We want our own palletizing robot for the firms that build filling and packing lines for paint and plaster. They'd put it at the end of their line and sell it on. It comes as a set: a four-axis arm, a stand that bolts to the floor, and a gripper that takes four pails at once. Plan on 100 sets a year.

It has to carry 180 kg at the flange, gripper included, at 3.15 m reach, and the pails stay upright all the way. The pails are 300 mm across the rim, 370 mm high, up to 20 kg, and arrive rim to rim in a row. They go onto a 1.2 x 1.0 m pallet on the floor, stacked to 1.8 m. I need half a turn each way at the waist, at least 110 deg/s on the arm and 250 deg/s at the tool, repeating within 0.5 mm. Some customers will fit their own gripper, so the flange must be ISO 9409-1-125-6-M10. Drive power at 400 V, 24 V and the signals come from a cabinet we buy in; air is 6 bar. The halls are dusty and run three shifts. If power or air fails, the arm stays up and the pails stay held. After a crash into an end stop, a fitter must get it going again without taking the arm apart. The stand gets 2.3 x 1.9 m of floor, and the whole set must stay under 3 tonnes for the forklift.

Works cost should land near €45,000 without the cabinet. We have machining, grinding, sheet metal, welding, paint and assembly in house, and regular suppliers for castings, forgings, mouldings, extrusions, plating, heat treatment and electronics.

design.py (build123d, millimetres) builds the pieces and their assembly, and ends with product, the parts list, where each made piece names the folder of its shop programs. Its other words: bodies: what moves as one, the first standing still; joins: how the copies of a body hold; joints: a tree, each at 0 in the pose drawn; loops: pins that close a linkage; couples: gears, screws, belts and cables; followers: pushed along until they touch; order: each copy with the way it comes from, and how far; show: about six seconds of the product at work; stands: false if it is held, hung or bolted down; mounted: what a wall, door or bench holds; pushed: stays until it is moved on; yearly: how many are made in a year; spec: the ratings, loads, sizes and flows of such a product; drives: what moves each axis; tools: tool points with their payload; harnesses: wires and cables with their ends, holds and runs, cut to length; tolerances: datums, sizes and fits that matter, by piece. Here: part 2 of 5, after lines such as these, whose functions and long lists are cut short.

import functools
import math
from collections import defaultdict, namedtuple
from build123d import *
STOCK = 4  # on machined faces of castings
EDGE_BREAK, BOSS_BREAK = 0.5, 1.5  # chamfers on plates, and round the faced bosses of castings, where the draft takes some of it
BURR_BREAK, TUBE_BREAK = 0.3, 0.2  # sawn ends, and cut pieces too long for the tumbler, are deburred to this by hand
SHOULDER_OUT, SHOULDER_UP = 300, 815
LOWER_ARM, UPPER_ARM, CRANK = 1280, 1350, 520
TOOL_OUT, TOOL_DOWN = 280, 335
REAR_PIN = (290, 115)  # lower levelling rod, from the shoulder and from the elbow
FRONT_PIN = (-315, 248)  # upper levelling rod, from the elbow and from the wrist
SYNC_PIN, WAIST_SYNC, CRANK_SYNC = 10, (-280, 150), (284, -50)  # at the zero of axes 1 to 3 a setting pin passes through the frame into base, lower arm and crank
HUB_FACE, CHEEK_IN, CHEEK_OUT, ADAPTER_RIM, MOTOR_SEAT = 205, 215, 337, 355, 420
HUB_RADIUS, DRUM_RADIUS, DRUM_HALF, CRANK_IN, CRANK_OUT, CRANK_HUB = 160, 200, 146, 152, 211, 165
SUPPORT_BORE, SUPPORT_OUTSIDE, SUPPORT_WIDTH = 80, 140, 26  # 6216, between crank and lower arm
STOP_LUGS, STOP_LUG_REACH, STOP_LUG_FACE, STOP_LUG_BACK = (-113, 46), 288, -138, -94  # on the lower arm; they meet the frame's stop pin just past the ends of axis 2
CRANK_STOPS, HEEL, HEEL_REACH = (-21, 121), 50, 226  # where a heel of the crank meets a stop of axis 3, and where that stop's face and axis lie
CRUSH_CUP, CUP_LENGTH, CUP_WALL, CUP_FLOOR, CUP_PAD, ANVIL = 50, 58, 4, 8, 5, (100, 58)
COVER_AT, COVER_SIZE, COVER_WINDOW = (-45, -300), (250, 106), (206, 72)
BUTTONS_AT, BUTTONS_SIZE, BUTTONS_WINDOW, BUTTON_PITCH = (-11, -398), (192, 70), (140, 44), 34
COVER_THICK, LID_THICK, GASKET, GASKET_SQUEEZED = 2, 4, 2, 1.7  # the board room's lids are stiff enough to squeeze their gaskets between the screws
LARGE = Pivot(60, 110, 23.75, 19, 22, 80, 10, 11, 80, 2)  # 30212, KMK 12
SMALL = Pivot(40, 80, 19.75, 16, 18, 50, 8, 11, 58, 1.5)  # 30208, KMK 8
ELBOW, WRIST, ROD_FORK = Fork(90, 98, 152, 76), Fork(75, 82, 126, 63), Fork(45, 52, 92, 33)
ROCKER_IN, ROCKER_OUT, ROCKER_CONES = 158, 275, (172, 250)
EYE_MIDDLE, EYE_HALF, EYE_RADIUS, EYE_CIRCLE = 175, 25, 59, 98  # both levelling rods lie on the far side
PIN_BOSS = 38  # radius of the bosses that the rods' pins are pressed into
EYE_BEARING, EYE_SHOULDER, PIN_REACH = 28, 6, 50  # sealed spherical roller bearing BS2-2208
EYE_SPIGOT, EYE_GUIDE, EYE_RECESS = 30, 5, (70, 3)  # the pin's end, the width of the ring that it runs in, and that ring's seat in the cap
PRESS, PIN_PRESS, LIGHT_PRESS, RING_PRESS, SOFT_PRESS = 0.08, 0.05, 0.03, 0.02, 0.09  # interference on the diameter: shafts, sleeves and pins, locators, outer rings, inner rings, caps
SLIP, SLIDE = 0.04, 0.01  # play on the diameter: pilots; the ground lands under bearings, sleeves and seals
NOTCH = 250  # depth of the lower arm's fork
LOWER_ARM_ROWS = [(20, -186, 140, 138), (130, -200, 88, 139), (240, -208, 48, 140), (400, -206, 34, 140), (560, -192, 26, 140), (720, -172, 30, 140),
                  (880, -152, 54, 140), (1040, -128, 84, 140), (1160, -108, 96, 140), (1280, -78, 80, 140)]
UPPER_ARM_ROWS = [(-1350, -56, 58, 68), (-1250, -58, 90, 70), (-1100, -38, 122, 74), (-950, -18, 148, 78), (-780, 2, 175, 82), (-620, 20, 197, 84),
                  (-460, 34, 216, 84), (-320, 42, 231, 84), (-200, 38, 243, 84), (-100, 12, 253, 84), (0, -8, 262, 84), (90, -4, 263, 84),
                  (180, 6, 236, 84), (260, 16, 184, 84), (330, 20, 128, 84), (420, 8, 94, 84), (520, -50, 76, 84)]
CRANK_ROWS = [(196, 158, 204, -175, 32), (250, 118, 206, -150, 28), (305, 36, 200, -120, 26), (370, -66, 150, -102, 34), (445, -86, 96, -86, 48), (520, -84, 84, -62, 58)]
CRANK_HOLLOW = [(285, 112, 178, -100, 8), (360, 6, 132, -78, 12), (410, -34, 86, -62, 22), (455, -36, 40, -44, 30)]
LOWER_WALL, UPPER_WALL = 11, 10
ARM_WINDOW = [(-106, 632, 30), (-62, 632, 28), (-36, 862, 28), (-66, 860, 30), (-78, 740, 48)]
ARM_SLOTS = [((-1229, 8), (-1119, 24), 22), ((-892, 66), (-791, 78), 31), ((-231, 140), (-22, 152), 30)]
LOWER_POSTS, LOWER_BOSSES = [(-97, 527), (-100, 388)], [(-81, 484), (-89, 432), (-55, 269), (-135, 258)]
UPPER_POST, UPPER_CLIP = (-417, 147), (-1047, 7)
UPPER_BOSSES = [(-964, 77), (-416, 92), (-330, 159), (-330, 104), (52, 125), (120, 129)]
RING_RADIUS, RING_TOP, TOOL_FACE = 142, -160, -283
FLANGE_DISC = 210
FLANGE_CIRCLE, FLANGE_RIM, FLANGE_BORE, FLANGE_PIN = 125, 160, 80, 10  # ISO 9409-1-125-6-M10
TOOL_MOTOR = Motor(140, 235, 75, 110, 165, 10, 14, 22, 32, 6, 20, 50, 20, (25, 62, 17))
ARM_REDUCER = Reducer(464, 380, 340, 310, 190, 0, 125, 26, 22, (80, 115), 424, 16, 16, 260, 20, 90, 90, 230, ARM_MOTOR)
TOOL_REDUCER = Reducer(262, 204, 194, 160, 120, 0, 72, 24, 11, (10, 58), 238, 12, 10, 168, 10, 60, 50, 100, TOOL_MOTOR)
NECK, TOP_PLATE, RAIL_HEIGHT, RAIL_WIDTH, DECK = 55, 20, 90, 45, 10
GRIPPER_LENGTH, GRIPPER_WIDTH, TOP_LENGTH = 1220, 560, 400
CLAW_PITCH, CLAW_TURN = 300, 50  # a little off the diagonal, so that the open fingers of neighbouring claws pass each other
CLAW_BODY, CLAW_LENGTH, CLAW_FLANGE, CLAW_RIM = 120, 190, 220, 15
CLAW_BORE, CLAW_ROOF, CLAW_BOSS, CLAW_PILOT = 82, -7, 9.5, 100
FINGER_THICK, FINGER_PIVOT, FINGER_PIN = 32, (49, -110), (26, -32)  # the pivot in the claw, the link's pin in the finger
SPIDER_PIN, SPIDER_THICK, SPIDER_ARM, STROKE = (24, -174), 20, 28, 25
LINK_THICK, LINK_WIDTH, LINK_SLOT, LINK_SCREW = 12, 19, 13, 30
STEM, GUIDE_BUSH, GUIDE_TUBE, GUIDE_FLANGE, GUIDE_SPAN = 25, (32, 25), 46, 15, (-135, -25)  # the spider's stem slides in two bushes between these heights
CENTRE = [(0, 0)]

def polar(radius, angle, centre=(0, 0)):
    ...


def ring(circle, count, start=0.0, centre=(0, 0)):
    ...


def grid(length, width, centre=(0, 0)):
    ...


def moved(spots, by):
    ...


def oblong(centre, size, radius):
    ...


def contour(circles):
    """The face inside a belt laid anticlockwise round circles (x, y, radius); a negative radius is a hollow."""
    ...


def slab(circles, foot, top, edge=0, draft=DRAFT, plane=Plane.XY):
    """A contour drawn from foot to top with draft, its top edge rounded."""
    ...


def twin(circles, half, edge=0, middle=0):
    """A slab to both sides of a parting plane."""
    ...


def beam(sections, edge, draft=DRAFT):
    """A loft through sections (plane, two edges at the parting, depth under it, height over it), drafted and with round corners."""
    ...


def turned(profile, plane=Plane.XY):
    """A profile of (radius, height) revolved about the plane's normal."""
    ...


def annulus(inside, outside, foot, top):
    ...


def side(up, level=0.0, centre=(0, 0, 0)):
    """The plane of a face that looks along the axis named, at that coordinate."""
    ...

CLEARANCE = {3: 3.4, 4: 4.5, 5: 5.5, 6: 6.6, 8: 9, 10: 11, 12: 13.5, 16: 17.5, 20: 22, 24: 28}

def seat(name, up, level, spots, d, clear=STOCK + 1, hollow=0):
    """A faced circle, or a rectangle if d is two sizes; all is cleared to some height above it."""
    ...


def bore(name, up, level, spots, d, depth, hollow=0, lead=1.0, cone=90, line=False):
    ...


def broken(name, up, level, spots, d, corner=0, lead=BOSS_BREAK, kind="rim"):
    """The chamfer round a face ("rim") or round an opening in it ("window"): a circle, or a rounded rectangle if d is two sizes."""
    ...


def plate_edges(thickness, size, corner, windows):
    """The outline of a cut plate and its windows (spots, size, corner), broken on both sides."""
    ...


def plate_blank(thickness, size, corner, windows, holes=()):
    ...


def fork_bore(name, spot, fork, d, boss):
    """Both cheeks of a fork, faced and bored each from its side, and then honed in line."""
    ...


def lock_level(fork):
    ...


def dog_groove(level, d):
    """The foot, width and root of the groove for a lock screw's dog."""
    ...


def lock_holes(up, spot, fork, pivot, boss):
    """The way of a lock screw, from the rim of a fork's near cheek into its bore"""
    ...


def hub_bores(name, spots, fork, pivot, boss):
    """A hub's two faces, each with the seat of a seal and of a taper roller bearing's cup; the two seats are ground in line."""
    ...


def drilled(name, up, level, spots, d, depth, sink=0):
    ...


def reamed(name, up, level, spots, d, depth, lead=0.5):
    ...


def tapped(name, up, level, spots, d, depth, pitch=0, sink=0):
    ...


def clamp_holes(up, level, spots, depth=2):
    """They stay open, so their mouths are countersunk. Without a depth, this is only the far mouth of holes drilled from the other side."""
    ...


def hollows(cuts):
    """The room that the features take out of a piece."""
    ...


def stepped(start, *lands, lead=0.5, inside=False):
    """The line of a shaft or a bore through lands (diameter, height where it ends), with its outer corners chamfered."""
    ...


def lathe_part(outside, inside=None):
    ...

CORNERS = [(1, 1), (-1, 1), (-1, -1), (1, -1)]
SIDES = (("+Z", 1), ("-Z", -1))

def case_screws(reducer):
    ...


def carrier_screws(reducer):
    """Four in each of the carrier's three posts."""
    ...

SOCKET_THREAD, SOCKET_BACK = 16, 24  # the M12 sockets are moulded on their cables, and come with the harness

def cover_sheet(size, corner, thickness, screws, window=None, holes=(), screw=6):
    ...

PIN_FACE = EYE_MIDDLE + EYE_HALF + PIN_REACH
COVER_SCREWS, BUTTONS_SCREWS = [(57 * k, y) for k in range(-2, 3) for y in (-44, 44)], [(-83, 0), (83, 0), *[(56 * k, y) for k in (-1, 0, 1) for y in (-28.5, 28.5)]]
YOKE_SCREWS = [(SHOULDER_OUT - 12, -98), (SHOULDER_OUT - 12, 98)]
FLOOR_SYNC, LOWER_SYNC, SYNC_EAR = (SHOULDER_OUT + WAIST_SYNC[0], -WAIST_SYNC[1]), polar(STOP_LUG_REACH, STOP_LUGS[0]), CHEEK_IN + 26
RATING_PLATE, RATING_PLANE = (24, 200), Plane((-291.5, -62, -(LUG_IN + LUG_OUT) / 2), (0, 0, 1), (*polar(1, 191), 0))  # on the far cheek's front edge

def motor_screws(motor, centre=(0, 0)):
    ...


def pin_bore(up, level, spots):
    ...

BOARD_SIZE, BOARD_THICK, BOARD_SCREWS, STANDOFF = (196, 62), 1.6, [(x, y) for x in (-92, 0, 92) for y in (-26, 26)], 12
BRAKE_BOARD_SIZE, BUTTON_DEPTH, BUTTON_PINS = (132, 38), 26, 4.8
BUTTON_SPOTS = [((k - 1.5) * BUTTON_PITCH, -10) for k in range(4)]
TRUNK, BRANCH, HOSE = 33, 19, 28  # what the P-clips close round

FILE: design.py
def make_cover_gasket():
    return cover_sheet(COVER_SIZE, 8, GASKET, COVER_SCREWS, COVER_WINDOW)


def make_button_plate():
    return cover_sheet(BUTTONS_SIZE, 34, LID_THICK, BUTTONS_SCREWS, holes=[(BUTTON_SPOTS, 16.2)], screw=4)


def make_button_gasket():
    return cover_sheet(BUTTONS_SIZE, 34, GASKET, BUTTONS_SCREWS, BUTTONS_WINDOW, screw=4)


def make_measurement_board():
    with BuildPart() as board:
        with BuildSketch():
            RectangleRounded(*BOARD_SIZE, 4)
            with Locations(*BOARD_SCREWS):
                Circle(1.6, mode=Mode.SUBTRACT)
        extrude(amount=BOARD_THICK)
    return board.part


def make_brake_board():
    with BuildPart() as board:
        with BuildSketch():
            RectangleRounded(*BRAKE_BOARD_SIZE, 4)
            with Locations(*BUTTON_SPOTS), GridLocations(BUTTON_PINS, 0, 2, 1):
                Circle(0.625, mode=Mode.SUBTRACT)
        extrude(amount=BOARD_THICK)
    return board.part


YOKE_WIDTH, YOKE_WINDOW, YOKE_HEIGHT, YOKE_THICK, YOKE_FOOT, YOKE_CLIP = 232, (160, 130, 15), 105, 6, 48, 85  # its feet hold the cable tube down
YOKE_BACK = TRUNK / 2 + 2.8 + YOKE_THICK  # sets the clip on the waist's axis
YOKE_HOLE = YOKE_BACK + SHOULDER_OUT - YOKE_SCREWS[0][0]


def clip_reach(d):
    """From the bundle's axis to a P-clip's screw, and to the face that it lies on."""
    return d / 2 + 9, d / 2 + 2.8


YOKE_CUTS = [tapped("CLIP", "+Z", YOKE_THICK, [(clip_reach(TRUNK)[0], YOKE_CLIP)], 6, YOKE_THICK)]


def make_cable_yoke():
    with BuildPart() as yoke:
        with BuildSketch(Plane.YZ) as angle:
            Polygon((0, 0), (YOKE_HEIGHT, 0), (YOKE_HEIGHT, YOKE_THICK), (YOKE_THICK, YOKE_THICK), (YOKE_THICK, YOKE_FOOT), (0, YOKE_FOOT), align=None)
            fillet(angle.vertices().sort_by_distance((YOKE_THICK, YOKE_THICK))[0], YOKE_THICK)
            fillet(angle.vertices().sort_by_distance((0, 0))[0], 2 * YOKE_THICK)
        extrude(amount=YOKE_WIDTH / 2, both=True)
        with BuildSketch():
            RectangleRounded(*YOKE_WINDOW)
        extrude(amount=YOKE_FOOT, mode=Mode.SUBTRACT)
        add(hollows(YOKE_CUTS + [drilled("FEET", "+Y", YOKE_THICK, [(z, YOKE_HOLE) for _, z in YOKE_SCREWS], CLEARANCE[8], 6)]), mode=Mode.SUBTRACT)
    return yoke.part


# ---------------------------------------------------------------- lower arm
ELBOW_AT = (0, LOWER_ARM)
SUPPORT_FACE, LOWER_POST_FOOT, DRUM_ROOM = DRUM_HALF - STOCK, 124, 108.5
ELBOW_CLAMPS = [(-50, LOWER_ARM - 125), (40, LOWER_ARM - 125)]  # clamping holes
BUFFER_PAD, BUFFER_SPOTS = 78, [(486, -70), (486, 70)]
TAIL_PAD, TAIL_BUFFER, TAIL_SCREWS = (84, 1002), (44, 200, 26, 5), [(0, -90), (0, 90)]  # the buffer's width, length, height and steel back
BUFFER_PAD_AT, BUFFER_PAD_HALF, LOWER_BOSS = (48, 458), 104, 16
HAND_HOLE = 84  # in the far wall, behind the harness's clips
LOWER_ARM_CUTS = [
    *fork_bore("ELBOW", ELBOW_AT, ELBOW, LARGE.journal, 180),
    *lock_holes("+Y", ELBOW_AT, ELBOW, LARGE, 87.5),
    seat("BEARING FACE", "+Z", SUPPORT_FACE, CENTRE, 180, hollow=120),
    bore("SUPPORT BEARING", "+Z", SUPPORT_FACE, CENTRE, SUPPORT_OUTSIDE + SLIP, SUPPORT_WIDTH + 1, 118),  # the outer ring floats
    seat("CABLE POSTS", "+Z", SUPPORT_FACE, LOWER_POSTS, 36),
    broken("CABLE POSTS", "+Z", SUPPORT_FACE, LOWER_POSTS, 2 * LOWER_BOSS, lead=EDGE_BREAK),
    drilled("CABLE POSTS", "+Z", SUPPORT_FACE, LOWER_POSTS, CLEARANCE[8], 22),
    seat("HUB FACE", "-Z", -HUB_FACE, CENTRE, 2 * HUB_RADIUS + 4, hollow=170),
    bore("REDUCER SPIGOT", "-Z", -HUB_FACE, CENTRE, ARM_REDUCER.spigot, 10, 170),
    tapped("REDUCER SCREWS", "-Z", -HUB_FACE, carrier_screws(ARM_REDUCER), 20, 42),
    tapped("BUFFERS", "+X", BUFFER_PAD, BUFFER_SPOTS, 10, 30),
    tapped("TAIL BUFFER", "+X", TAIL_PAD[0], moved(TAIL_SCREWS, (TAIL_PAD[1], 0)), 6, 13),
    reamed("SYNC", "-Z", STOP_LUG_FACE, [LOWER_SYNC], SYNC_PIN, 16),
    tapped("CLAMPING", "+Z", DRUM_HALF, LOWER_BOSSES, 8, 22, sink=EDGE_BREAK),
    tapped("CLAMPING", "-Z", -LOWER_ARM_ROWS[2][3] - 0.5, LOWER_BOSSES[2:], 8, 16, sink=1),
    *[clamp_holes(up, hand * LOWER_ARM_ROWS[-1][3], ELBOW_CLAMPS, 46) for up, hand in SIDES],
]


def lower_arm_sections(rows, wall=0):
    return [(Plane((0, y, 0), (1, 0, 0), (0, -1, 0)), front + wall, rear - wall, wall - half, half - wall) for y, front, rear, half in rows]


def stop_lugs(face, edge):
    """From the hub's side wall to a face. Each is 120 wide and 44 thick at its root, and stays at half its yield while the pin bends"""
    outlines = [[(*polar(reach, lug + hand * angle), radius) for reach, angle, radius in ((165, -4, 48), (STOP_LUG_REACH, 0, 30), (STOP_LUG_REACH, 10, 30), (165, 5, 48))][::hand]
                for lug, hand in zip(STOP_LUGS, (-1, 1))]
    return [slab(outline, -DRUM_ROOM, face, edge) for outline in outlines]


@functools.cache
def lower_arm_body():
    with BuildPart() as body:
        add(beam(lower_arm_sections(LOWER_ARM_ROWS), 24))
        add([twin([(0, 0, DRUM_RADIUS)], DRUM_HALF, 5),
             slab([(0, 0, HUB_RADIUS)], 10 - DRUM_HALF, -HUB_FACE - STOCK),
             twin([(*ELBOW_AT, 90)], ELBOW.face + STOCK, 10),
             twin(oblong(BUFFER_PAD_AT, (72, 116), 14), BUFFER_PAD_HALF, 10),  # buffer pad
             twin(oblong((TAIL_PAD[0] - 8, TAIL_PAD[1]), (28, 54), 4), 106, 2),  # pad of the tail's buffer
             slab(oblong((-92, 458), (70, 186), 14), 134, 141.5, 1),
             *[slab([(*spot, LOWER_BOSS)], 135, DRUM_HALF, 3) for spot in LOWER_POSTS + LOWER_BOSSES],
             *stop_lugs(STOP_LUG_FACE, 12), *stop_lugs(STOP_LUG_BACK, 6)])
    return body.part


@functools.cache
def lower_arm_core():
    with BuildPart() as core:
        add(twin([(*polar(180, STOP_LUGS[1]), 68), (*polar(310, STOP_LUGS[1] + 4.5), 68)], DRUM_ROOM, 4))  # frees the upper stop lug
        add(twin([(0, 0, DRUM_RADIUS - 0.5)], DRUM_HALF), mode=Mode.SUBTRACT)
        add([beam(lower_arm_sections(LOWER_ARM_ROWS[1:8], LOWER_WALL), 14),
             twin([(0, 0, DRUM_RADIUS - 15), (-166, 160, 20)], 108, 12),
             twin(oblong((0, -165), (560, 390), 40), DRUM_ROOM, 10),  # open below for the cables
             twin(oblong((172, 97), (160, 194), 14), 40, 6),  # the push rod swings in here
             twin(oblong((-10, LOWER_ARM - NOTCH + 200), (400, 400), 30), ELBOW.gap, 16),  # fork
             slab(ARM_WINDOW, 110, 190, 4),
             slab([(*spot, HAND_HOLE / 2) for spot in LOWER_POSTS], -110, -190, 4),
             slab([(0, 0, 92)], -90, -HUB_FACE - 50, 4),
             slab([(0, 0, 62)], 90, DRUM_HALF + 45, 4),
             twin([(*ELBOW_AT, 38)], ELBOW.face + 45, 4)])
        add([*[slab([(*spot, 18)], 136, LOWER_POST_FOOT, 3) for spot in LOWER_POSTS], *stop_lugs(STOP_LUG_BACK, 6)], mode=Mode.SUBTRACT)
        add(twin(oblong((BUFFER_PAD + 10, BUFFER_PAD_AT[1]), (90, 150), 14), 125, 4).split(Plane.YZ.offset(BUFFER_PAD)))  # leaves the buffer pad flat
        add(twin(oblong((TAIL_PAD[0] + 10, TAIL_PAD[1] + 4), (90, 76), 14), 110, 2).split(Plane.YZ.offset(TAIL_PAD[0])))
    return core.part


def make_lower_arm():
    with BuildPart() as arm:
        add(lower_arm_body())
        add(lower_arm_core(), mode=Mode.SUBTRACT)
        add(hollows(LOWER_ARM_CUTS), mode=Mode.SUBTRACT)
    return arm.part


# ---------------------------------------------------------------- crank and push rod
CRANK_END = (CRANK, 0)
CRANK_EYE, ROD_HEAD, ROD_HEAD_SUNK = 66, 58, 8
JOURNAL_SEAT = 70
CRANK_CLAMPS = [(-68, 0), (170, -192), (175, 65), (425, 0)]  # clamping holes
CRANK_BOSS = 116  # the face of a boss on the sloping flank, square to the last clamping hole


def rod_fork_cuts(boss, rim):
    return [*fork_bore("PUSH ROD FORK", CRANK_END, ROD_FORK, SMALL.journal, boss), bore("SHAFT HEAD", "+Z", ROD_FORK.face, [CRANK_END], ROD_HEAD + 2, ROD_HEAD_SUNK, 36, 0),
            broken("SHAFT HEAD", "+Z", ROD_FORK.face, [CRANK_END], ROD_HEAD + 2, lead=EDGE_BREAK, kind="window"), *lock_holes("+X", CRANK_END, ROD_FORK, SMALL, rim)]


CRANK_CUTS = [
    *rod_fork_cuts(2 * CRANK_EYE + 8, CRANK_EYE),
    *[broken("PUSH ROD FORK", up, hand * ROD_FORK.face, [CRANK_END], 2 * CRANK_EYE, lead=EDGE_BREAK) for up, hand in SIDES],
    seat("HUB FACE", "+Z", HUB_FACE, CENTRE, ARM_REDUCER.carrier + 6, CRANK_OUT - HUB_FACE + 6, 170),
    seat("RESTING FACE", "+Z", CRANK_OUT - 1, [(237, 0)], 162),  # it lies on this in the next set-up
    bore("REDUCER SPIGOT", "+Z", HUB_FACE, CENTRE, ARM_REDUCER.spigot, 10, 166),
    tapped("REDUCER SCREWS", "+Z", HUB_FACE, carrier_screws(ARM_REDUCER), 20, HUB_FACE - CRANK_IN + 6),
    seat("JOURNAL", "-Z", CRANK_IN + 2, CENTRE, 110, 3, 56),
    bore("JOURNAL", "-Z", CRANK_IN + 2, CENTRE, JOURNAL_SEAT, 40, 56),
    reamed("SYNC", "+Z", CRANK_OUT - 1, [CRANK_SYNC], SYNC_PIN, 12),
    drilled("CLAMPING", "+Z", CRANK_OUT, CRANK_CLAMPS[:3], 6.6, CRANK_OUT - CRANK_IN + 1),
    clamp_holes("+Z", CRANK_BOSS, CRANK_CLAMPS[3:], CRANK_BOSS - ROD_FORK.gap + 1),
    drilled("CLAMPING", "-Z", STOCK - ROD_FORK.face, CRANK_CLAMPS[3:], 6.6, ROD_FORK.face - ROD_FORK.gap, BOSS_BREAK),
]


def crank_sections(rows):
    return [(Plane((x, 0, 0), (0, 0, 1), (-1, 0, 0)), *sizes) for x, *sizes in rows]


def on_edge(circles, far, near):
    """A plate between two levels that is moulded standing: its faces have their draft from y = 0."""
    with BuildPart() as plate:
        add(slab(circles, far - 1, near + 1, draft=0))
        add(beam(crank_sections([(x, far, near, -300, 300) for x in (-300, 800)]), 2, 1.2), mode=Mode.INTERSECT)
    return plate.part


@functools.cache
def crank_body():
    """The push rod pulls far to one side of the hub, so the web is as thick as the gap beside the lower arm allows, and as deep as the hub; its two heels meet the stops"""
    flank = [((HEEL - 20, 40 - HEEL_REACH), -20), ((HEEL + 16, -HEEL_REACH - CRUSH_CUP / 2), 16)]
    lower, upper = ([(*tuple(Vector(*spot[::hand]).rotate(Axis.Z, -stop))[:2], radius) for spot, radius in flank[::hand]] for stop, hand in zip(CRANK_STOPS, (1, -1)))
    with BuildPart() as body:
        add(on_edge([(0, 0, CRANK_HUB), *lower, (236, -116, 60), (290, 0, 12), *upper], CRANK_IN, CRANK_OUT))
        chamfer(body.edges().filter_by(Axis.Z, reverse=True).filter_by(lambda edge: edge.bounding_box().size.Y > 0.1), 2)  # round both faces of the web
        add([beam(crank_sections(CRANK_ROWS), 14, 2),
             on_edge([(*CRANK_CLAMPS[3], 10)], ROD_FORK.face, CRANK_BOSS),
             on_edge([(*CRANK_END, CRANK_EYE)], -ROD_FORK.face - STOCK, ROD_FORK.face + STOCK)])
    return body.part


@functools.cache
def crank_core():
    with BuildPart() as core:
        add([twin([(*CRANK_END, 84), (CRANK + 60, 120, 40), (300, 66, 36)], ROD_FORK.gap, 6),  # the push rod swings here
             beam(crank_sections(CRANK_HOLLOW), 7),
             turned([(0, CRANK_IN - 40), (29, CRANK_IN - 38), (31, HUB_FACE - 16), (84, HUB_FACE - 16), (88, HUB_FACE + STOCK), (88, HUB_FACE + 40), (0, HUB_FACE + 44)]),
             turned([(0, -ROD_FORK.face - 42), (20, -ROD_FORK.face - 40), (21, 0), (20, ROD_FORK.face + 40), (0, ROD_FORK.face + 42)], Plane(CRANK_END))])
    return core.part


def make_crank():
    with BuildPart() as crank:
        add(crank_body())
        add(crank_core(), mode=Mode.SUBTRACT)
        add(hollows(CRANK_CUTS), mode=Mode.SUBTRACT)
    return crank.part


CRANK_JOURNAL_LINES = (stepped(SUPPORT_FACE - SUPPORT_WIDTH - 2, (SUPPORT_BORE + RING_PRESS, SUPPORT_FACE), (94, CRANK_IN + 2), (JOURNAL_SEAT + PRESS, HUB_FACE - 16), lead=1),)


def make_crank_journal():
    return lathe_part(*CRANK_JOURNAL_LINES)


def rod_outline(length, eye, half, blend=150):
    """A straight shank along x between two eyes, with a hollow blend at each."""
    run = math.sqrt((eye + blend + 1) ** 2 - (half + blend) ** 2)
    return [(0, 0, eye), (run, -half - blend, -blend), (length - run, -half - blend, -blend), (length, 0, eye), (length - run, half + blend, -blend), (run, half + blend, -blend)]


ROD_ENDS, UPPER_ROD_ENDS = [(0, 0), (LOWER_ARM, 0)], [(0, 0), (UPPER_ARM, 0)]
PUSH_ROD_HALF, ROD_HALF = 28, 22


def shank_clamps(length, half, lean=(0, 0)):
    spots = [(85, lean[0]), (length - 85, lean[1])]  # clamping holes
    return [clamp_holes("+Z", half, spots, 2 * half + 2), clamp_holes("-Z", -half, spots)]


PUSH_ROD_CUTS = [*hub_bores("EYES", ROD_ENDS, ROD_FORK, SMALL, 134), *shank_clamps(LOWER_ARM, PUSH_ROD_HALF)]


def eye_cores(ends, half):
    return Part() + [twin([(*end, SMALL.outside / 2 - 6)], half + 35, 4) for end in ends]


@functools.cache
def push_rod_body():
    with BuildPart() as body:
        add([twin(rod_outline(LOWER_ARM, 62, 39), PUSH_ROD_HALF, 14), *[twin([(*end, 66)], ROD_FORK.hub + STOCK, 5) for end in ROD_ENDS]])
    return body.part


def make_push_rod():
    with BuildPart() as rod:
        add(push_rod_body())
        add(eye_cores(ROD_ENDS, ROD_FORK.hub), mode=Mode.SUBTRACT)
        add(hollows(PUSH_ROD_CUTS), mode=Mode.SUBTRACT)
    return rod.part


# ---------------------------------------------------------------- upper arm
WRIST_AT = (-UPPER_ARM, 0)
UPPER_BOSS, UPPER_POST_FOOT, CLIP_SEAT, MARK_AT, MARK_SEAT = 92, 70, 86, (-1270, -30), 74
LIFTING_PAD, LIFTING_PAD_SIZE, LIFTING_PAD_HALF = (368, 104), (112, 76), 48
ELBOW_TUBE = 148  # the hub runs from wall to wall round both bearings
UPPER_HAND_HOLE = [(-510, 120, 36), (UPPER_POST[0], 131, 36)]  # in the far wall, behind the harness's clip
SIDE_BOSSES = {1: UPPER_BOSSES, -1: UPPER_BOSSES[:1] + UPPER_BOSSES[2:]}
UPPER_ARM_CUTS = [
    *hub_bores("ELBOW", CENTRE, ELBOW, LARGE, 168),
    *hub_bores("WRIST", [WRIST_AT], WRIST, SMALL, 132),
    *rod_fork_cuts(180, 88.5),
    drilled("CABLE POST", "+Z", UPPER_BOSS, [UPPER_POST], CLEARANCE[8], 26),
    tapped("HOSE CLIP", "+Z", CLIP_SEAT, [UPPER_CLIP], 6, 24),
    tapped("BOSS", "+Z", UPPER_BOSS, UPPER_BOSSES[1:2], 8, 28, sink=EDGE_BREAK),
    *[tapped("CLAMPING", up, hand * UPPER_BOSS, SIDE_BOSSES[-1], 8, 28, sink=EDGE_BREAK) for up, hand in SIDES],
]


def upper_arm_sections(rows, wall=0):
    return [(Plane((x, 0, 0), (0, 1, 0), (1, 0, 0)), low + wall * (2.2 if x > 400 else 1), top - wall * (1.3 if x > 100 else 1), wall - half, half - wall) for x, low, top, half in rows]


@functools.cache
def upper_arm_body():
    with BuildPart() as body:
        add(beam(upper_arm_sections(UPPER_ARM_ROWS), 22))
        add([twin([(0, 0, 84)], ELBOW.hub + STOCK, 5),
             twin([(*WRIST_AT, 66)], WRIST.hub + STOCK, 5),
             twin([(*CRANK_END, 90)], ROD_FORK.face + STOCK, 8),
             twin([(-250, 72, 9), (0, 46, 46), (460, 52, 30), (320, 68, 38)], 89, 4),  # the tail's web
             twin(oblong(LIFTING_PAD, LIFTING_PAD_SIZE, 10), LIFTING_PAD_HALF, 6),
             twin(oblong((-104, 207), (72, 22), 6), 88, 2),
             slab(oblong(MARK_AT, (22, 46), 4), 40, MARK_SEAT),
             slab([(*UPPER_CLIP, 17)], 70, CLIP_SEAT, 3),
             slab([(*UPPER_POST, 19)], 0, UPPER_BOSS, 4),
             *[slab([(*spot, 19)], 0, hand * UPPER_BOSS, 4) for hand, spots in SIDE_BOSSES.items() for spot in spots]])
        add([slab([(x0, y0, 19), (x1, y1, 19)], hand * 95, hand * 82, 4, 10) for x0, y0, x1, y1 in ((180, 56, 290, 62), (356, 60, 404, 56)) for hand in (1, -1)], mode=Mode.SUBTRACT)
    return body.part


@functools.cache
def upper_arm_core():
    with BuildPart() as core:
        add(beam(upper_arm_sections(UPPER_ARM_ROWS[1:-1], UPPER_WALL), 13))
        add(annulus(0, ELBOW_TUBE, -ELBOW.hub, ELBOW.hub), mode=Mode.SUBTRACT)
        add([*[twin([(*a, radius), (*b, radius)], 125, 4) for a, b, radius in ARM_SLOTS],
             slab(UPPER_HAND_HOLE, -50, -125, 4),
             twin([(-340, 20, 50), (-160, -20, 50), (-150, 60, 50)], 56, 12),  # open below for the cables
             twin([(*CRANK_END, 78), (CRANK - 40, -60, 60), (CRANK + 70, -70, 60), (CRANK + 60, 70, 60)], ROD_FORK.gap, 6),  # fork
             twin([(CRANK - 125, -28, 40), (CRANK - 20, -20, 50)], ROD_FORK.gap - 12, 6),  # the push rod swings here
             twin([(0, 0, LARGE.outside / 2 - 6)], ELBOW.hub + 40, 4),
             twin([(*WRIST_AT, SMALL.outside / 2 - 6)], WRIST.hub + 40, 4),
             twin([(*CRANK_END, 22)], ROD_FORK.face + 40, 4)])
        add(slab([(*UPPER_POST, 18)], 80, UPPER_POST_FOOT, 2), mode=Mode.SUBTRACT)
    return core.part


def make_upper_arm():
    with BuildPart() as arm:
        add(upper_arm_body())
        add(upper_arm_core(), mode=Mode.SUBTRACT)
        add(hollows(UPPER_ARM_CUTS), mode=Mode.SUBTRACT)
    return arm.part


def make_sync_plate():
    with BuildPart() as plate:
        with BuildSketch():
            RectangleRounded(18, 42, 2)
            with GridLocations(18, 0, 2, 1):
                RegularPolygon(3, 4, mode=Mode.SUBTRACT)  # the notches that are read
        extrude(amount=COVER_THICK)
    return plate.part


def make_rating_plate():
    with BuildPart() as plate:
        with BuildSketch():
            RectangleRounded(*RATING_PLATE, 2)
        extrude(amount=COVER_THICK)
    return plate.part


# ---------------------------------------------------------------- levelling links
def eye_cuts(ends, ups):
    """Each eye takes its bearing and cap from the side named, and has a shoulder on the other."""
    cuts = [cut for up, hand in SIDES for cut in (seat("EYES", up, hand * EYE_HALF, ends, 2 * EYE_RADIUS + 2, hollow=62), broken("EYES", up, hand * EYE_HALF, ends, 2 * EYE_RADIUS))]
    for end, up in zip(ends, ups):
        level = dict(SIDES)[up] * EYE_HALF
        cuts += [bore("BEARING", up, level, [end], SMALL.outside - LIGHT_PRESS, 2 * EYE_HALF - EYE_SHOULDER, 62), tapped("CAP", up, level, ring(EYE_CIRCLE, 4, 45, end), 5, 14)]
    return cuts


LOWER_ROD_CUTS = [*eye_cuts(ROD_ENDS, ("+Z", "+Z")), *shank_clamps(LOWER_ARM, ROD_HALF, (-32, -56))]
UPPER_ROD_CUTS = [*eye_cuts(UPPER_ROD_ENDS, ("-Z", "+Z")), *shank_clamps(UPPER_ARM, ROD_HALF)]


@functools.cache
def lower_rod_body():
    offset, knees, half, bend = 98, (300, LOWER_ARM - 190), 38, 200  # cranked, to pass over the lower arm's hub
    outline = [(0, 0, half + 8), *[(x, bend - offset, bend + half) for x in knees], (LOWER_ARM, 0, half + 8), *[(x, bend - offset, half - bend) for x in knees[::-1]]]
    with BuildPart() as body:
        add([twin(outline, ROD_HALF, 12), *[twin([(*end, EYE_RADIUS)], EYE_HALF + STOCK, 3) for end in ROD_ENDS]])
    return body.part


def make_lower_levelling_rod():
    with BuildPart() as rod:
        add(lower_rod_body())
        add(eye_cores(ROD_ENDS, EYE_HALF), mode=Mode.SUBTRACT)
        add(hollows(LOWER_ROD_CUTS), mode=Mode.SUBTRACT)
    return rod.part


@functools.cache
def upper_rod_body():
    with BuildPart() as body:
        add([twin(rod_outline(UPPER_ARM, EYE_RADIUS - 4, 32), ROD_HALF, 16), *[twin([(*end, EYE_RADIUS)], EYE_HALF + STOCK, 3) for end in UPPER_ROD_ENDS]])
    return body.part


def make_upper_levelling_rod():
    with BuildPart() as rod:
        add(upper_rod_body())
        add(eye_cores(UPPER_ROD_ENDS, EYE_HALF), mode=Mode.SUBTRACT)
        add(hollows(UPPER_ROD_CUTS), mode=Mode.SUBTRACT)
    return rod.part


ROCKER_MIDDLE, ROCKER_HALF = -229, 18
ROCKER_CLAMPS = [(-240, 130), (-200, 235), (190, 110), (120, 10)]  # clamping holes
ROCKER_CUTS = [
    *[cut for up, face, cone in (("+Z", ROCKER_IN, ROCKER_CONES[0]), ("-Z", ROCKER_OUT, ROCKER_CONES[1])) for cut in (
        seat("HUB", up, -face, CENTRE, 170, hollow=92), broken("HUB", up, -face, CENTRE, 166),
        bore("BEARING", up, -face, CENTRE, LARGE.outside - LIGHT_PRESS, abs(cone - face) + LARGE.width, 92, line=True))],
    *pin_bore("-Z", -PIN_FACE, [REAR_PIN, FRONT_PIN]),
    broken("ROD PINS", "-Z", -PIN_FACE, [REAR_PIN, FRONT_PIN], 2 * PIN_BOSS),
    clamp_holes("+Z", ROCKER_MIDDLE + ROCKER_HALF, ROCKER_CLAMPS, 40),
    clamp_holes("-Z", ROCKER_MIDDLE - ROCKER_HALF, ROCKER_CLAMPS),
]


@functools.cache
def rocker_body():
    with BuildPart() as body:
        add([twin([(0, 0, 78), (*REAR_PIN, 52), (*FRONT_PIN, 56), (-245, 120, 50)], ROCKER_HALF, 8, ROCKER_MIDDLE),
             slab([(0, 0, 84)], ROCKER_MIDDLE, -ROCKER_OUT - STOCK, 5),
             slab([(0, 0, 84)], ROCKER_MIDDLE, -ROCKER_IN + STOCK, 5),
             *[slab([(*pin, PIN_BOSS)], ROCKER_MIDDLE, -PIN_FACE - STOCK) for pin in (REAR_PIN, FRONT_PIN)]])
        add([slab([(-160, 160, 34), (-130, 112, 30), (100, 128, 22)], ROCKER_MIDDLE + hand * 20, ROCKER_MIDDLE, draft=5) for hand in (1, -1)], mode=Mode.SUBTRACT)
        window = body.edges(Select.LAST).group_by(Axis.Z)
        fillet(window[0] + window[-1], 3)
    return body.part


@functools.cache
def rocker_core():
    return Part() + [twin([(0, 0, LARGE.outside / 2 - 6)], 110, 4, ROCKER_MIDDLE), *[twin([(*pin, 21)], 55, 4, ROCKER_MIDDLE) for pin in (REAR_PIN, FRONT_PIN)]]


def make_rocker():
    with BuildPart() as rocker:
        add(rocker_body())
        add(rocker_core(), mode=Mode.SUBTRACT)
        add(hollows(ROCKER_CUTS), mode=Mode.SUBTRACT)
    return rocker.part


# ---------------------------------------------------------------- shafts, sleeves and caps of the pivots
def threaded_end(pivot, nut_face):
    """Where a shaft starts, its thread for the lock nut, and the relief before the bearing seat."""
    return nut_face - pivot.nut - 3, (pivot.bore, nut_face + 1), (pivot.bore - 1.6 * pivot.pitch, nut_face + 5)

def fork_shaft(fork, head, under, top):
    return stepped(*threaded_end(SMALL, -fork.face - 2), (SMALL.bore - SLIDE, fork.cones), (SMALL.journal - SLIDE, fork.gap), (SMALL.journal + PRESS, under), (head, top), lead=0.7)


HEAD_SEAT, CENTRE_HOLE = ROD_FORK.face - ROD_HEAD_SUNK, 10
PIN_SHOULDER = -PIN_REACH - EYE_SHOULDER
ELBOW_SHAFT_LINE = stepped(*threaded_end(LARGE, -ROCKER_CONES[1]), (LARGE.bore - SLIDE, ELBOW.cones), (LARGE.journal - SLIDE, ELBOW.gap), (LARGE.journal + PRESS, ELBOW.face),
                           (104, ELBOW.face + 16), (52, ELBOW.face + 28), (16, ELBOW.face + 33), lead=1)
WRIST_SHAFT_LINE = fork_shaft(WRIST, 116, WRIST.face, WRIST.face + 6)
ROD_SHAFT_LINE = fork_shaft(ROD_FORK, ROD_HEAD, HEAD_SEAT, ROD_FORK.face - 3)
EYE_FLOOR = -PIN_REACH - 2 * EYE_HALF - EYE_RECESS[1]
ROD_PIN_LINE = stepped(EYE_FLOOR + 1, (EYE_SPIGOT, EYE_FLOOR + EYE_GUIDE + 1), *threaded_end(SMALL, PIN_SHOULDER - EYE_BEARING)[1:],
                       (SMALL.bore - SLIDE, PIN_SHOULDER), (SMALL.journal + PRESS, 0), (64, 6), lead=0.7)
WRIST_SHAFT_CUTS = [tapped("CAP", "-Z", WRIST_SHAFT_LINE[0][1], CENTRE, 8, 18)]
ROD_SHAFT_CUTS = [tapped("CAP", "-Z", ROD_SHAFT_LINE[0][1], CENTRE, 8, 18), tapped("PULLER", "+Z", ROD_SHAFT_LINE[-1][1], CENTRE, 20, 28)]
PIN_PLATE, PIN_PLATE_SCREWS = (56, 22), [(-17, 0), (17, 0)]  # over the puller's thread in the horn's pin
ROD_PIN_CUTS = [tapped("PULLER", "+Z", ROD_PIN_LINE[-1][1], CENTRE, 12, 20), tapped("PLATE", "+Z", ROD_PIN_LINE[-1][1], PIN_PLATE_SCREWS, 6, 16)]


def lock_groove(fork, pivot):
    return dog_groove(lock_level(fork), pivot.journal)


def make_shaft(line, cuts=(), grooves=()):
    with BuildPart() as shaft:
        add(lathe_part(line))
        for foot, width, root in grooves:
            add(annulus(root, 2 * root, foot, foot + width), mode=Mode.SUBTRACT)
        centre = turned([(0, 0), (CENTRE_HOLE / 2, 0), (0, CENTRE_HOLE * math.cos(math.radians(30)))], Plane.XY.offset(line[0][1]))
        add([centre, *hollows(cuts)], mode=Mode.SUBTRACT)
    return shaft.part


def sleeve_lines(pivot, fork, length):
    """Pressed into the fork's far cheek, it closes on the shaft; it carries the seal's lip, and passes the nut's force to the bearings"""
    cheek = [length + fork.cones - face for face in (fork.face, fork.gap)]
    return stepped(0, (pivot.journal - SLIDE, cheek[0]), (pivot.journal + PRESS, cheek[1]), (pivot.journal - SLIDE, length), lead=0.7), stepped(0, (pivot.bore, length), inside=True)


def spacer_lines(pivot, over_cones):
    """Ground to its pair of bearings, it sets their preload, so that the nut can clamp cones and sleeve solid"""
    length = over_cones - 2 * pivot.cone
    return stepped(0, (pivot.bore + 12, length)), stepped(0, (pivot.bore + 0.5, length), lead=1, inside=True)


ELBOW_SLEEVE_LINES = sleeve_lines(LARGE, ELBOW, ROCKER_CONES[0] - ELBOW.cones)
WRIST_SLEEVE_LINES = sleeve_lines(SMALL, WRIST, WRIST.face + 2 - WRIST.cones)
ROD_SLEEVE_LINES = sleeve_lines(SMALL, ROD_FORK, ROD_FORK.face + 2 - ROD_FORK.cones)
SPACER_LINES = {"Elbow spacer": spacer_lines(LARGE, 2 * ELBOW.cones), "Rocker spacer": spacer_lines(LARGE, ROCKER_CONES[1] - ROCKER_CONES[0]),
                "Wrist spacer": spacer_lines(SMALL, 2 * WRIST.cones), "Rod spacer": spacer_lines(SMALL, 2 * ROD_FORK.cones)}
PIVOT_CAP_DEPTH = SMALL.nut + 4
PIVOT_CAP_LINES = stepped(-PIVOT_CAP_DEPTH, (116, 7), lead=2), [*stepped(-PIVOT_CAP_DEPTH, (70, 0), (0, 7), inside=True)[:3], (CLEARANCE[8] / 2, 0), (CLEARANCE[8] / 2, 2.5), (9, 7)]  # over the lock nut
ROCKER_CAP_LINES = stepped(-8, (LARGE.outside - LIGHT_PRESS + SOFT_PRESS, 0), (124, 5), lead=1), stepped(-8, (96, 0), (0, 5), inside=True)
EYE_DEPTH = 2 * EYE_HALF - EYE_SHOULDER - EYE_BEARING - 0.2
EYE_CAP_LINES = stepped(-EYE_DEPTH, (SMALL.outside - 0.1, 0), (114, 6)), stepped(-EYE_DEPTH, EYE_RECESS, (0, 6), inside=True)
EYE_GUIDE_LINES = stepped(-EYE_GUIDE, (EYE_RECESS[0] + SOFT_PRESS, 0)), stepped(-EYE_GUIDE, (EYE_SPIGOT + 0.3, 0), inside=True)
EYE_CAP_CUTS = [drilled("SCREWS", "+Z", 6, ring(EYE_CIRCLE, 4, 45), CLEARANCE[5], 8, 2.85)]


def make_sleeve(lines):
    return lathe_part(*lines)


def make_pin_plate():
    return cover_sheet(PIN_PLATE, 10, COVER_THICK, PIN_PLATE_SCREWS)


def make_pivot_cap():
    return lathe_part(*PIVOT_CAP_LINES)


def make_rocker_cap():
    return lathe_part(*ROCKER_CAP_LINES)


def make_eye_guide():
    """It runs on the pin's end, 30 from the middle of the self-aligning bearing, so the rod rolls 0.3 degrees at most"""
    return lathe_part(*EYE_GUIDE_LINES)


def make_eye_cap():
    with BuildPart() as cap:
        add(lathe_part(*EYE_CAP_LINES))
        add(hollows(EYE_CAP_CUTS), mode=Mode.SUBTRACT)
    return cap.part


# ---------------------------------------------------------------- wrist
TOOL_AT = (-TOOL_OUT, 0)
TOOL_PLANE = side("+Y", 0, (-TOOL_OUT, 0, 0))
RING_FOOT = TOOL_FACE + TOOL_REDUCER.flange[1]
HORN_FACE, HORN_MIDDLE = PIN_REACH + EYE_HALF - EYE_MIDDLE, -122
WRIST_PLUGS = [(-86, -14), (-86, 14)]  # filler and vent, from the tool axis
WRIST_CLAMPS = [(-128, -62), (-196, -140)]
HORN_HOLES = [(-335, 170), (-275, 150)]
WRIST_BOSS, MOTOR_PLINTH = 61, ((146, 146), 16)  # the radius of the pivot's bosses; size and corner of the motor's seat
WEB_LEDGE, LEDGE_SIZE = (-115, -137), (16, 48)  # level faces on the sloping web, for the drill and the screws' heads
WEB_CLAMPS = [(WEB_LEDGE[0], z) for z in range(-66, 67, 22)]  # clamping holes
WRIST_CUTS = [
    *fork_bore("PIVOT", (0, 0), WRIST, SMALL.journal, 126),
    *lock_holes("+Y", (0, 0), WRIST, SMALL, 68),
    *[broken("PIVOT", up, hand * WRIST.face, CENTRE, 2 * WRIST_BOSS) for up, hand in SIDES],
    *pin_bore("+Z", HORN_FACE, [FRONT_PIN]),
    broken("ROD PIN", "+Z", HORN_FACE, [FRONT_PIN], 2 * PIN_BOSS),
    seat("REDUCER SEAT", "-Y", RING_FOOT, [TOOL_AT], 2 * RING_RADIUS + 4, hollow=186),
    broken("REDUCER SEAT", "-Y", RING_FOOT, [TOOL_AT], 2 * (RING_RADIUS - 4)),
    bore("REDUCER PILOT", "-Y", RING_FOOT, [TOOL_AT], TOOL_REDUCER.pilot, 15, 186),
    tapped("REDUCER SCREWS", "-Y", RING_FOOT, moved(case_screws(TOOL_REDUCER), TOOL_AT), 10, 26),
    seat("MOTOR SEAT", "+Y", RING_TOP, [TOOL_AT], (152, 152)),
    broken("MOTOR SEAT", "+Y", RING_TOP, [TOOL_AT], *MOTOR_PLINTH),
    bore("MOTOR SPIGOT", "+Y", RING_TOP, [TOOL_AT], TOOL_MOTOR.spigot, 9, 92),
    tapped("MOTOR SCREWS", "+Y", RING_TOP, motor_screws(TOOL_MOTOR, TOOL_AT), 10, 19),
    tapped("OIL PLUGS", "+Y", RING_TOP - STOCK, moved(WRIST_PLUGS, TOOL_AT), 16, 15, 1.5),
    drilled("CLAMPING", "+Y", RING_TOP - STOCK, moved(WRIST_PLUGS, TOOL_AT), 8, 34),  # these become the oil ways
    clamp_holes("+Z", WRIST.face - STOCK, WRIST_CLAMPS, 43),
    clamp_holes("-Z", HORN_MIDDLE - 19, WRIST_CLAMPS + HORN_HOLES, 62),
    clamp_holes("+Z", HORN_FACE + 3, HORN_HOLES),
    clamp_holes("+Y", WEB_LEDGE[1] + LEDGE_SIZE[1] / 2, WEB_CLAMPS, LEDGE_SIZE[1] + 2),
    clamp_holes("-Y", WEB_LEDGE[1] - LEDGE_SIZE[1] / 2, WEB_CLAMPS),
]


def wrist_cheek(hand):
    with BuildPart() as cheek:
        add(slab([(0, 0, 68), (-150, 30, -62), (-245, -185, 22), (-195, -195, 26)], hand * WRIST.gap, hand * (WRIST.face - STOCK), 8))
        fillet(cheek.faces().sort_by(Axis.Z, reverse=hand < 0)[0].edges(), 3)
    return cheek.part


@functools.cache
def wrist_body():
    foot, top = RING_FOOT - STOCK, RING_TOP - STOCK
    with BuildPart() as body:
        add([turned([(0, foot), (RING_RADIUS - 4, foot), (RING_RADIUS - 4, top - 34), (RING_RADIUS, top - 30), (RING_RADIUS, top - 5), (RING_RADIUS - 5, top), (0, top)], TOOL_PLANE),
             slab(oblong((0, 0), *MOTOR_PLINTH), top - 5, RING_TOP + STOCK, plane=TOOL_PLANE),
             twin([(-190, -194, 20), (-78, -108, 12), (-165, -172, 16)], WRIST.gap + 10),  # web between the cheeks
             slab(oblong(WEB_LEDGE, LEDGE_SIZE, 2), -WRIST.gap - 10, WRIST.gap + 10, draft=0),
             twin([(*FRONT_PIN, 57), (-336, -180, 30), (-205, -186, 30), (-100, -50, 36), (-105, 92, -75)], 19, 9, HORN_MIDDLE),
             slab([(*FRONT_PIN, PIN_BOSS)], HORN_MIDDLE, HORN_FACE + STOCK),
             *[slab([(*spot, radius)], HORN_MIDDLE, HORN_FACE + 3, 3) for spot, radius in zip([*HORN_HOLES, (-305, 122)], (22, 13, 10))],
             slab([(-96, -132, 13)], WRIST.gap, WRIST.face - 16, 4),  # pip under the near cheek
             *[wrist_cheek(hand) for hand in (1, -1)],
             *[slab([(0, 0, WRIST_BOSS)], hand * (WRIST.gap + 10), hand * (WRIST.face + STOCK)) for hand in (1, -1)]])
        add([turned([(0, foot), (96, foot), (95, top - 32), (90, top - 27), (49, top - 26), (47, top + 10), (0, top + 10)], TOOL_PLANE),
             slab([(-80, -50, 13), (-158, -146, 13), (-142, -152, 13), (-56, -76, 13)], WRIST.face, WRIST.face - 18, 4, 15),
             twin([(0, 0, 23)], WRIST.face + 10),
             slab([(*FRONT_PIN, 21)], HORN_FACE + 10, HORN_MIDDLE - 25),
             slab([(*FRONT_PIN, 28)], HORN_MIDDLE - 20, HORN_MIDDLE - 15)], mode=Mode.SUBTRACT)
    return body.part


def make_wrist_housing():
    with BuildPart() as housing:
        add(wrist_body())
        add(hollows(WRIST_CUTS), mode=Mode.SUBTRACT)
    return housing.part


FLANGE_THICK = TOOL_DOWN + TOOL_FACE
FLANGE_SCREWS, FLANGE_DOWEL = ring(FLANGE_CIRCLE, 6, 30), [(FLANGE_CIRCLE / 2, 0)]
TOOL_FLANGE_LINES = (stepped(0, (FLANGE_RIM, 8), (FLANGE_DISC, FLANGE_THICK), lead=1),
                     stepped(0, (FLANGE_BORE, FLANGE_THICK - 10), (TOOL_REDUCER.spigot, FLANGE_THICK), lead=1, inside=True))
TOOL_FLANGE_CUTS = [drilled("CLAMPING", "-Z", 8, ring(186, 3), 6.6, FLANGE_THICK - 6),
                    tapped("TOOL SCREWS", "-Z", 0, FLANGE_SCREWS, 10, 20), reamed("TOOL PIN", "-Z", 0, FLANGE_DOWEL, FLANGE_PIN, 12),
                    bore("CARRIER SCREWS", "-Z", 0, carrier_screws(TOOL_REDUCER), 18, FLANGE_THICK - 16, lead=0),
                    drilled("CARRIER SCREWS", "-Z", 0, carrier_screws(TOOL_REDUCER), CLEARANCE[10], FLANGE_THICK + 0.5)]
FLANGE_MARK = [drilled("SYNC", "+Y", FLANGE_DISC / 2, [(0, FLANGE_THICK - 5)], 3, 2)]  # at the zero of axis 4 it stands under the notch of a sync plate


def make_tool_flange():
    with BuildPart() as flange:
        add(lathe_part(*TOOL_FLANGE_LINES))
        add(hollows(TOOL_FLANGE_CUTS + FLANGE_MARK), mode=Mode.SUBTRACT)
    return flange.part


BRACKET_SCREWS, BRACKET_CLIPS, BRACKET_THICK = [(-30, -35), (30, -35)], [(60, -92), (-125, -92)], 6  # on the tool motor's cover; a clip for the arm's harness and one for the tool's
HOSE_BRACKET_CUTS = [tapped("CLIPS", "+Z", BRACKET_THICK, BRACKET_CLIPS, 6, BRACKET_THICK)]
# Between the clips the tool's line is plugged in: the bulkhead's face on the bracket, and places across it from the clips' axis
BULKHEAD_AT, BULKHEAD_SIZE, BULKHEAD_THICK = (-25, BRACKET_CLIPS[0][1] - clip_reach(HOSE)[0]), (76, 32), 10
BULKHEAD_PORTS, BULKHEAD_FEET = [(across, clip_reach(HOSE)[1]) for across in (-6, 18)], (-37, -23)
BULKHEAD_SCREWS = [(BULKHEAD_AT[0] + BULKHEAD_THICK / 2, BULKHEAD_AT[1] - across) for across in BULKHEAD_FEET]
BULKHEAD_CUTS = [tapped("AIR UNION", "+Z", BULKHEAD_THICK, BULKHEAD_PORTS[1:], 16, BULKHEAD_THICK + 3, 1.5), tapped("FEET", "-Y", 0, [(across, BULKHEAD_THICK / 2) for across in BULKHEAD_FEET], 4, 12)]


def make_hose_bracket():
    with BuildPart() as bracket:
        with BuildSketch():
            add(contour([(*spot, 12) for spot in (BRACKET_SCREWS[0], *BRACKET_CLIPS[::-1], BRACKET_SCREWS[1])]))
            for spots, d in ((BRACKET_SCREWS, 6), (BULKHEAD_SCREWS, 4)):
                with Locations(*spots):
                    Circle(CLEARANCE[d] / 2, mode=Mode.SUBTRACT)
        extrude(amount=BRACKET_THICK)
        add(hollows(HOSE_BRACKET_CUTS), mode=Mode.SUBTRACT)
    return bracket.part


def make_tool_bulkhead():
    with BuildPart() as bulkhead:
        with BuildSketch():
            with Locations((BULKHEAD_FEET[0] - 6, 0)):
                RectangleRounded(*BULKHEAD_SIZE, 2, align=Align.MIN)
            with Locations(BULKHEAD_PORTS[0]):
                Circle(SOCKET_THREAD / 2 + 0.2, mode=Mode.SUBTRACT)
        extrude(amount=BULKHEAD_THICK)
        add(hollows(BULKHEAD_CUTS), mode=Mode.SUBTRACT)
    return bulkhead.part


# ---------------------------------------------------------------- gripper
RAIL_LINE, END_LINE, INNER_LINE = (GRIPPER_WIDTH - RAIL_WIDTH) / 2, (GRIPPER_LENGTH - RAIL_WIDTH) / 2, 92
CROSS_LENGTH = GRIPPER_WIDTH - 2 * RAIL_WIDTH
RAIL_LIP = 6
RAIL_CORES = [(0, -RAIL_WIDTH / 2), (0, RAIL_WIDTH / 2)]
CLAW_SPOTS = [((k - 1.5) * CLAW_PITCH, 0) for k in range(4)]
CLAW_SCREWS = grid(50, 180)
TOP_NUTS = [(spot, 0) for spot in grid(340, 2 * RAIL_LINE)] + [(spot, 90) for spot in grid(2 * INNER_LINE, 340)]
DECK_NUTS = [(spot, 0) for length in (2 * CLAW_PITCH - 200, 3 * CLAW_PITCH) for spot in grid(length, 2 * RAIL_LINE)] + [(spot, 90) for line in (INNER_LINE, END_LINE) for spot in grid(2 * line, 340)]
VALVE_AT, VALVE_SCREWS, GRIPPER_CLIP = (385, -145), [(-11, -13), (11, -13)], (-130, -92)
TOP_PLATE_CUTS = [tapped("HOSE CLIP", "+Z", TOP_PLATE, [GRIPPER_CLIP], 6, TOP_PLATE), drilled("NECK", "+Z", TOP_PLATE, FLANGE_SCREWS, CLEARANCE[10], 23),
                  drilled("RAILS", "+Z", TOP_PLATE, [spot for spot, _ in TOP_NUTS], CLEARANCE[8], 23)]
BOX_AT, BOX_SCREWS, LEAD_LINE = (500, -202), [(-52, 9), (52, -9)], -62  # the switches' leads run along this line to their junction box
TIE_MOUNTS, TIE_SCREW = [(x, LEAD_LINE) for x in (-230, 235)], (0, -13)
DECK_CUTS = [tapped("VALVE, BOX AND TIES", "+Z", DECK, [(VALVE_AT[0] + y, VALVE_AT[1] - x) for x, y in VALVE_SCREWS] + moved(BOX_SCREWS, BOX_AT) + moved(TIE_MOUNTS, TIE_SCREW), 4, DECK)]
TOP_PLATE_SHAPE = TOP_PLATE, (TOP_LENGTH, GRIPPER_WIDTH), 4, [(CENTRE, FLANGE_BORE, 0), ([(0, -165), (0, 165)], (130, 125), 20), (grid(320, 260), (44, 200), 20)]
DECK_SHAPE = DECK, (GRIPPER_LENGTH, GRIPPER_WIDTH), 2, [
    (CLAW_SPOTS, CLAW_PILOT + 0.4, 0), ([(k * CLAW_PITCH, 0) for k in (-1, 0, 1)], (70, 440), 30),
    *[([spot for spot in grid(span, 345) if math.dist(spot, VALVE_AT) > length], (length, 95), 20) for span, length in ((370, 120), (3 * CLAW_PITCH, 180))]]
DECK_HOLES = [([screw for claw in CLAW_SPOTS for screw in moved(CLAW_SCREWS, claw)] + [spot for spot, _ in DECK_NUTS], CLEARANCE[8], 0)]


def rail_section():
    """Light strut profile 45 x 90 with slots of 10: the outline, and the chambers between the two core holes and in the corners."""
    slot = [(-5, 0), (-5, RAIL_LIP), (-10, RAIL_LIP), (-10, 9.5), (-5.5, 14.5), (5.5, 14.5), (10, 9.5), (10, RAIL_LIP), (5, RAIL_LIP), (5, 0)]
    outline = []
    for quarter in range(4):
        half, away = (RAIL_HEIGHT / 2, RAIL_WIDTH / 2) if quarter % 2 else (RAIL_WIDTH / 2, RAIL_HEIGHT / 2)
        face = [(2 - half, 0), *[(middle + along, deep) for middle in ((-away, away) if quarter % 2 else (0,)) for along, deep in slot], (half - 2, 0)]
        outline += [tuple(round(value, 2) for value in Vector(along, deep - away).rotate(Axis.Z, 90 * quarter))[:2] for along, deep in face]
    middle, corner = [(20.5, 10.5), (12, 10.5), (6.5, 15)], [(12, 34.5), (20.5, 34.5), (20.5, 42), (19.5, 43), (12, 43)]
    return outline, [[(sx * x, sy * y) for sx, sy in CORNERS for x, y in middle[::sx * sy]], *[[(sx * x, sy * y) for x, y in corner[::sx * sy]] for sx, sy in CORNERS]]


def make_rail(length, cuts=()):
    outline, chambers = rail_section()
    with BuildPart() as rail:
        with BuildSketch(Plane.YZ):
            Polygon(*outline, align=None)
            for chamber in chambers:
                Polygon(*chamber, align=None, mode=Mode.SUBTRACT)
            with Locations(*RAIL_CORES):
                Circle(5, mode=Mode.SUBTRACT)
        extrude(amount=length / 2, both=True)
        chamfer(rail.faces().filter_by(Axis.X).edges(), BURR_BREAK)
        if cuts:
            add(hollows(cuts), mode=Mode.SUBTRACT)
    return rail.part


LONG_RAIL_CUTS = [broken("END", up, hand * GRIPPER_LENGTH / 2, CENTRE, (RAIL_WIDTH, RAIL_HEIGHT), 1, EDGE_BREAK) for up, hand in (("+X", 1), ("-X", -1))]
NECK_LINES = stepped(-NECK - 6, (FLANGE_BORE - 0.4, -NECK), (FLANGE_RIM - 2, 0), (FLANGE_BORE - SLIP, 6), lead=1), stepped(-NECK - 6, (60, 6), inside=True)
NECK_CUTS = [drilled("TOOL SCREWS", "+Z", 0, FLANGE_SCREWS, CLEARANCE[10], NECK + 1), reamed("TOOL PIN", "+Z", 0, FLANGE_DOWEL, FLANGE_PIN, 14)]


def make_gripper_neck():
    with BuildPart() as neck:
        add(lathe_part(*NECK_LINES))
        add(hollows(NECK_CUTS), mode=Mode.SUBTRACT)
    return neck.part


def make_top_plate():
    with BuildPart() as plate:
        add(plate_blank(*TOP_PLATE_SHAPE))
        add(hollows(plate_edges(*TOP_PLATE_SHAPE) + TOP_PLATE_CUTS), mode=Mode.SUBTRACT)
    return plate.part


def make_deck():
    with BuildPart() as deck:
        add(plate_blank(*DECK_SHAPE, DECK_HOLES))
        add(hollows(plate_edges(*DECK_SHAPE) + DECK_CUTS), mode=Mode.SUBTRACT)
    return deck.part


CYLINDER_HOLES = 46.5  # ISO 21287, bore 50
CYLINDER_SCREWS = ring(CYLINDER_HOLES * math.sqrt(2), 4, 45 - CLAW_TURN)
CLAW_FLANGE_SCREWS = [tuple(Vector(*spot).rotate(Axis.Z, -CLAW_TURN))[:2] for spot in CLAW_SCREWS]
PIVOT_PIN, PIVOT_PIN_LENGTH = 8, 50
CLAW_BODY_LINES = (stepped(-CLAW_LENGTH, (CLAW_BODY, -CLAW_RIM), (CLAW_FLANGE, 0), (CLAW_PILOT, CLAW_BOSS), lead=1),
                   [*stepped(-CLAW_LENGTH, (CLAW_BORE, CLAW_ROOF), (0, CLAW_BOSS), inside=True)[:3], (16, CLAW_ROOF), (16, CLAW_BOSS - 0.5), (16.5, CLAW_BOSS)])
CLAW_BODY_CUTS = [drilled("CYLINDER", "+Z", CLAW_BOSS, CYLINDER_SCREWS, CLEARANCE[8], 23), tapped("FLANGE", "+Z", 0, CLAW_FLANGE_SCREWS, 8, CLAW_RIM + 3)]
for up, hand, beside in (("+X", 1, 1), ("+Y", 1, -1), ("-X", -1, -1), ("-Y", -1, 1)):
    CLAW_BODY_CUTS += [seat("FINGER SLOT", up, hand * 32, [(0, FINGER_PIVOT[1] - 37)], (FINGER_THICK + 0.4, 124), CLAW_BODY / 2 - 32),
                       seat("PIVOT PIN", up, hand * PIVOT_PIN_LENGTH / 2, [(end * FINGER_PIVOT[0], FINGER_PIVOT[1]) for end in (1, -1)], 15, 22),
                       reamed("PIVOT PIN", up, hand * PIVOT_PIN_LENGTH / 2, [(beside * FINGER_PIVOT[0], FINGER_PIVOT[1])], PIVOT_PIN, PIVOT_PIN_LENGTH + 3, 0.3)]


def make_claw_body():
    with BuildPart() as body:
        add(lathe_part(*CLAW_BODY_LINES))
        add(hollows(CLAW_BODY_CUTS), mode=Mode.SUBTRACT)
    return body.part


# The pail's rim rests on the hook. The hooks open by 15 degrees, to 337 across for a rim of 300; as they close, they centre a pail that stands off its place.
FINGER_OUTLINE = [(0, 0, 12), (*FINGER_PIN, 12), (58, -120, -30), (86, -160.5, -5), (82, -170, 4), (106, -185, 4), (76, -100, 35)]
FINGER_STOCK, BUSH = 2, 12
FINGER_CUTS = [*[seat("SIDE", up, hand * FINGER_THICK / 2, [(50, -85)], (140, 210), FINGER_STOCK + 1) for up, hand in SIDES],
               reamed("BUSH", "+Z", FINGER_THICK / 2, CENTRE, BUSH, FINGER_THICK + 1), reamed("LINK", "+Z", FINGER_THICK / 2, [FINGER_PIN], PIVOT_PIN, FINGER_THICK + 1, 0),
               bore("LINK", "+Z", FINGER_THICK / 2, [FINGER_PIN], 14, FINGER_THICK - LINK_SCREW, lead=0),
               seat("SLOT FOR THE LINK", "-X", FINGER_PIN[0] + LINK_WIDTH / 2 + 1.5, [(FINGER_PIN[1] - 5, 0)], (44, LINK_SLOT), 42)]


@functools.cache
def finger_body():
    return twin(FINGER_OUTLINE, FINGER_THICK / 2 + FINGER_STOCK)


def make_finger():
    with BuildPart() as finger:
        add(finger_body())
        add(hollows(FINGER_CUTS), mode=Mode.SUBTRACT)
    return finger.part


LINK_RUN = (FINGER_PIVOT[0] + FINGER_PIN[0] - SPIDER_PIN[0], FINGER_PIVOT[1] + FINGER_PIN[1] - SPIDER_PIN[1])
LINK_LENGTH = math.hypot(*LINK_RUN)
LINK_CUTS = [reamed("BUSHES", "+Z", LINK_THICK, [(0, 0), (LINK_LENGTH, 0)], BUSH, LINK_THICK + 2, 0.3)]


def make_claw_link():
    with BuildPart() as link:
        with BuildSketch():
            SlotCenterPoint((LINK_LENGTH / 2, 0), (0, 0), LINK_WIDTH)
        extrude(amount=LINK_THICK)
        add(hollows(LINK_CUTS), mode=Mode.SUBTRACT)
    return link.part


SPIDER_CUTS = [*[reamed("LINK", up, hand * SPIDER_ARM / 2, [(along * SPIDER_PIN[0], SPIDER_THICK / 2)], PIVOT_PIN, SPIDER_ARM + 2, 0.3)
                 for up, hand, along in (("-Y", -1, 1), ("+X", 1, 1), ("+Y", 1, -1), ("-X", -1, -1))],
               drilled("DRAW SCREW", "+Z", SPIDER_THICK, CENTRE, CLEARANCE[10], SPIDER_THICK + 1)]
ROD_OUT = 8 + STROKE  # the claw is shut with the piston rod out
STEM_LENGTH = CLAW_BOSS - ROD_OUT - SPIDER_PIN[1] - SPIDER_THICK / 2
DRAW_SLEEVE_LINES = stepped(0, (STEM - SLIP, STEM_LENGTH), lead=0.7), [(CLEARANCE[10] / 2, 0), (CLEARANCE[10] / 2, STEM_LENGTH)]
GUIDE_FACE = CLAW_ROOF - GUIDE_FLANGE
CLAW_GUIDE_LINES = (stepped(GUIDE_SPAN[0], (GUIDE_TUBE, GUIDE_FACE), (CLAW_BORE - 0.2, CLAW_ROOF), lead=1),
                    stepped(GUIDE_SPAN[0], (GUIDE_BUSH[0], GUIDE_SPAN[1]), (GUIDE_BUSH[0] + 2, CLAW_ROOF), inside=True))
CLAW_GUIDE_CUTS = [drilled("CYLINDER", "+Z", CLAW_ROOF, CYLINDER_SCREWS, CLEARANCE[8], GUIDE_FLANGE + 1)]
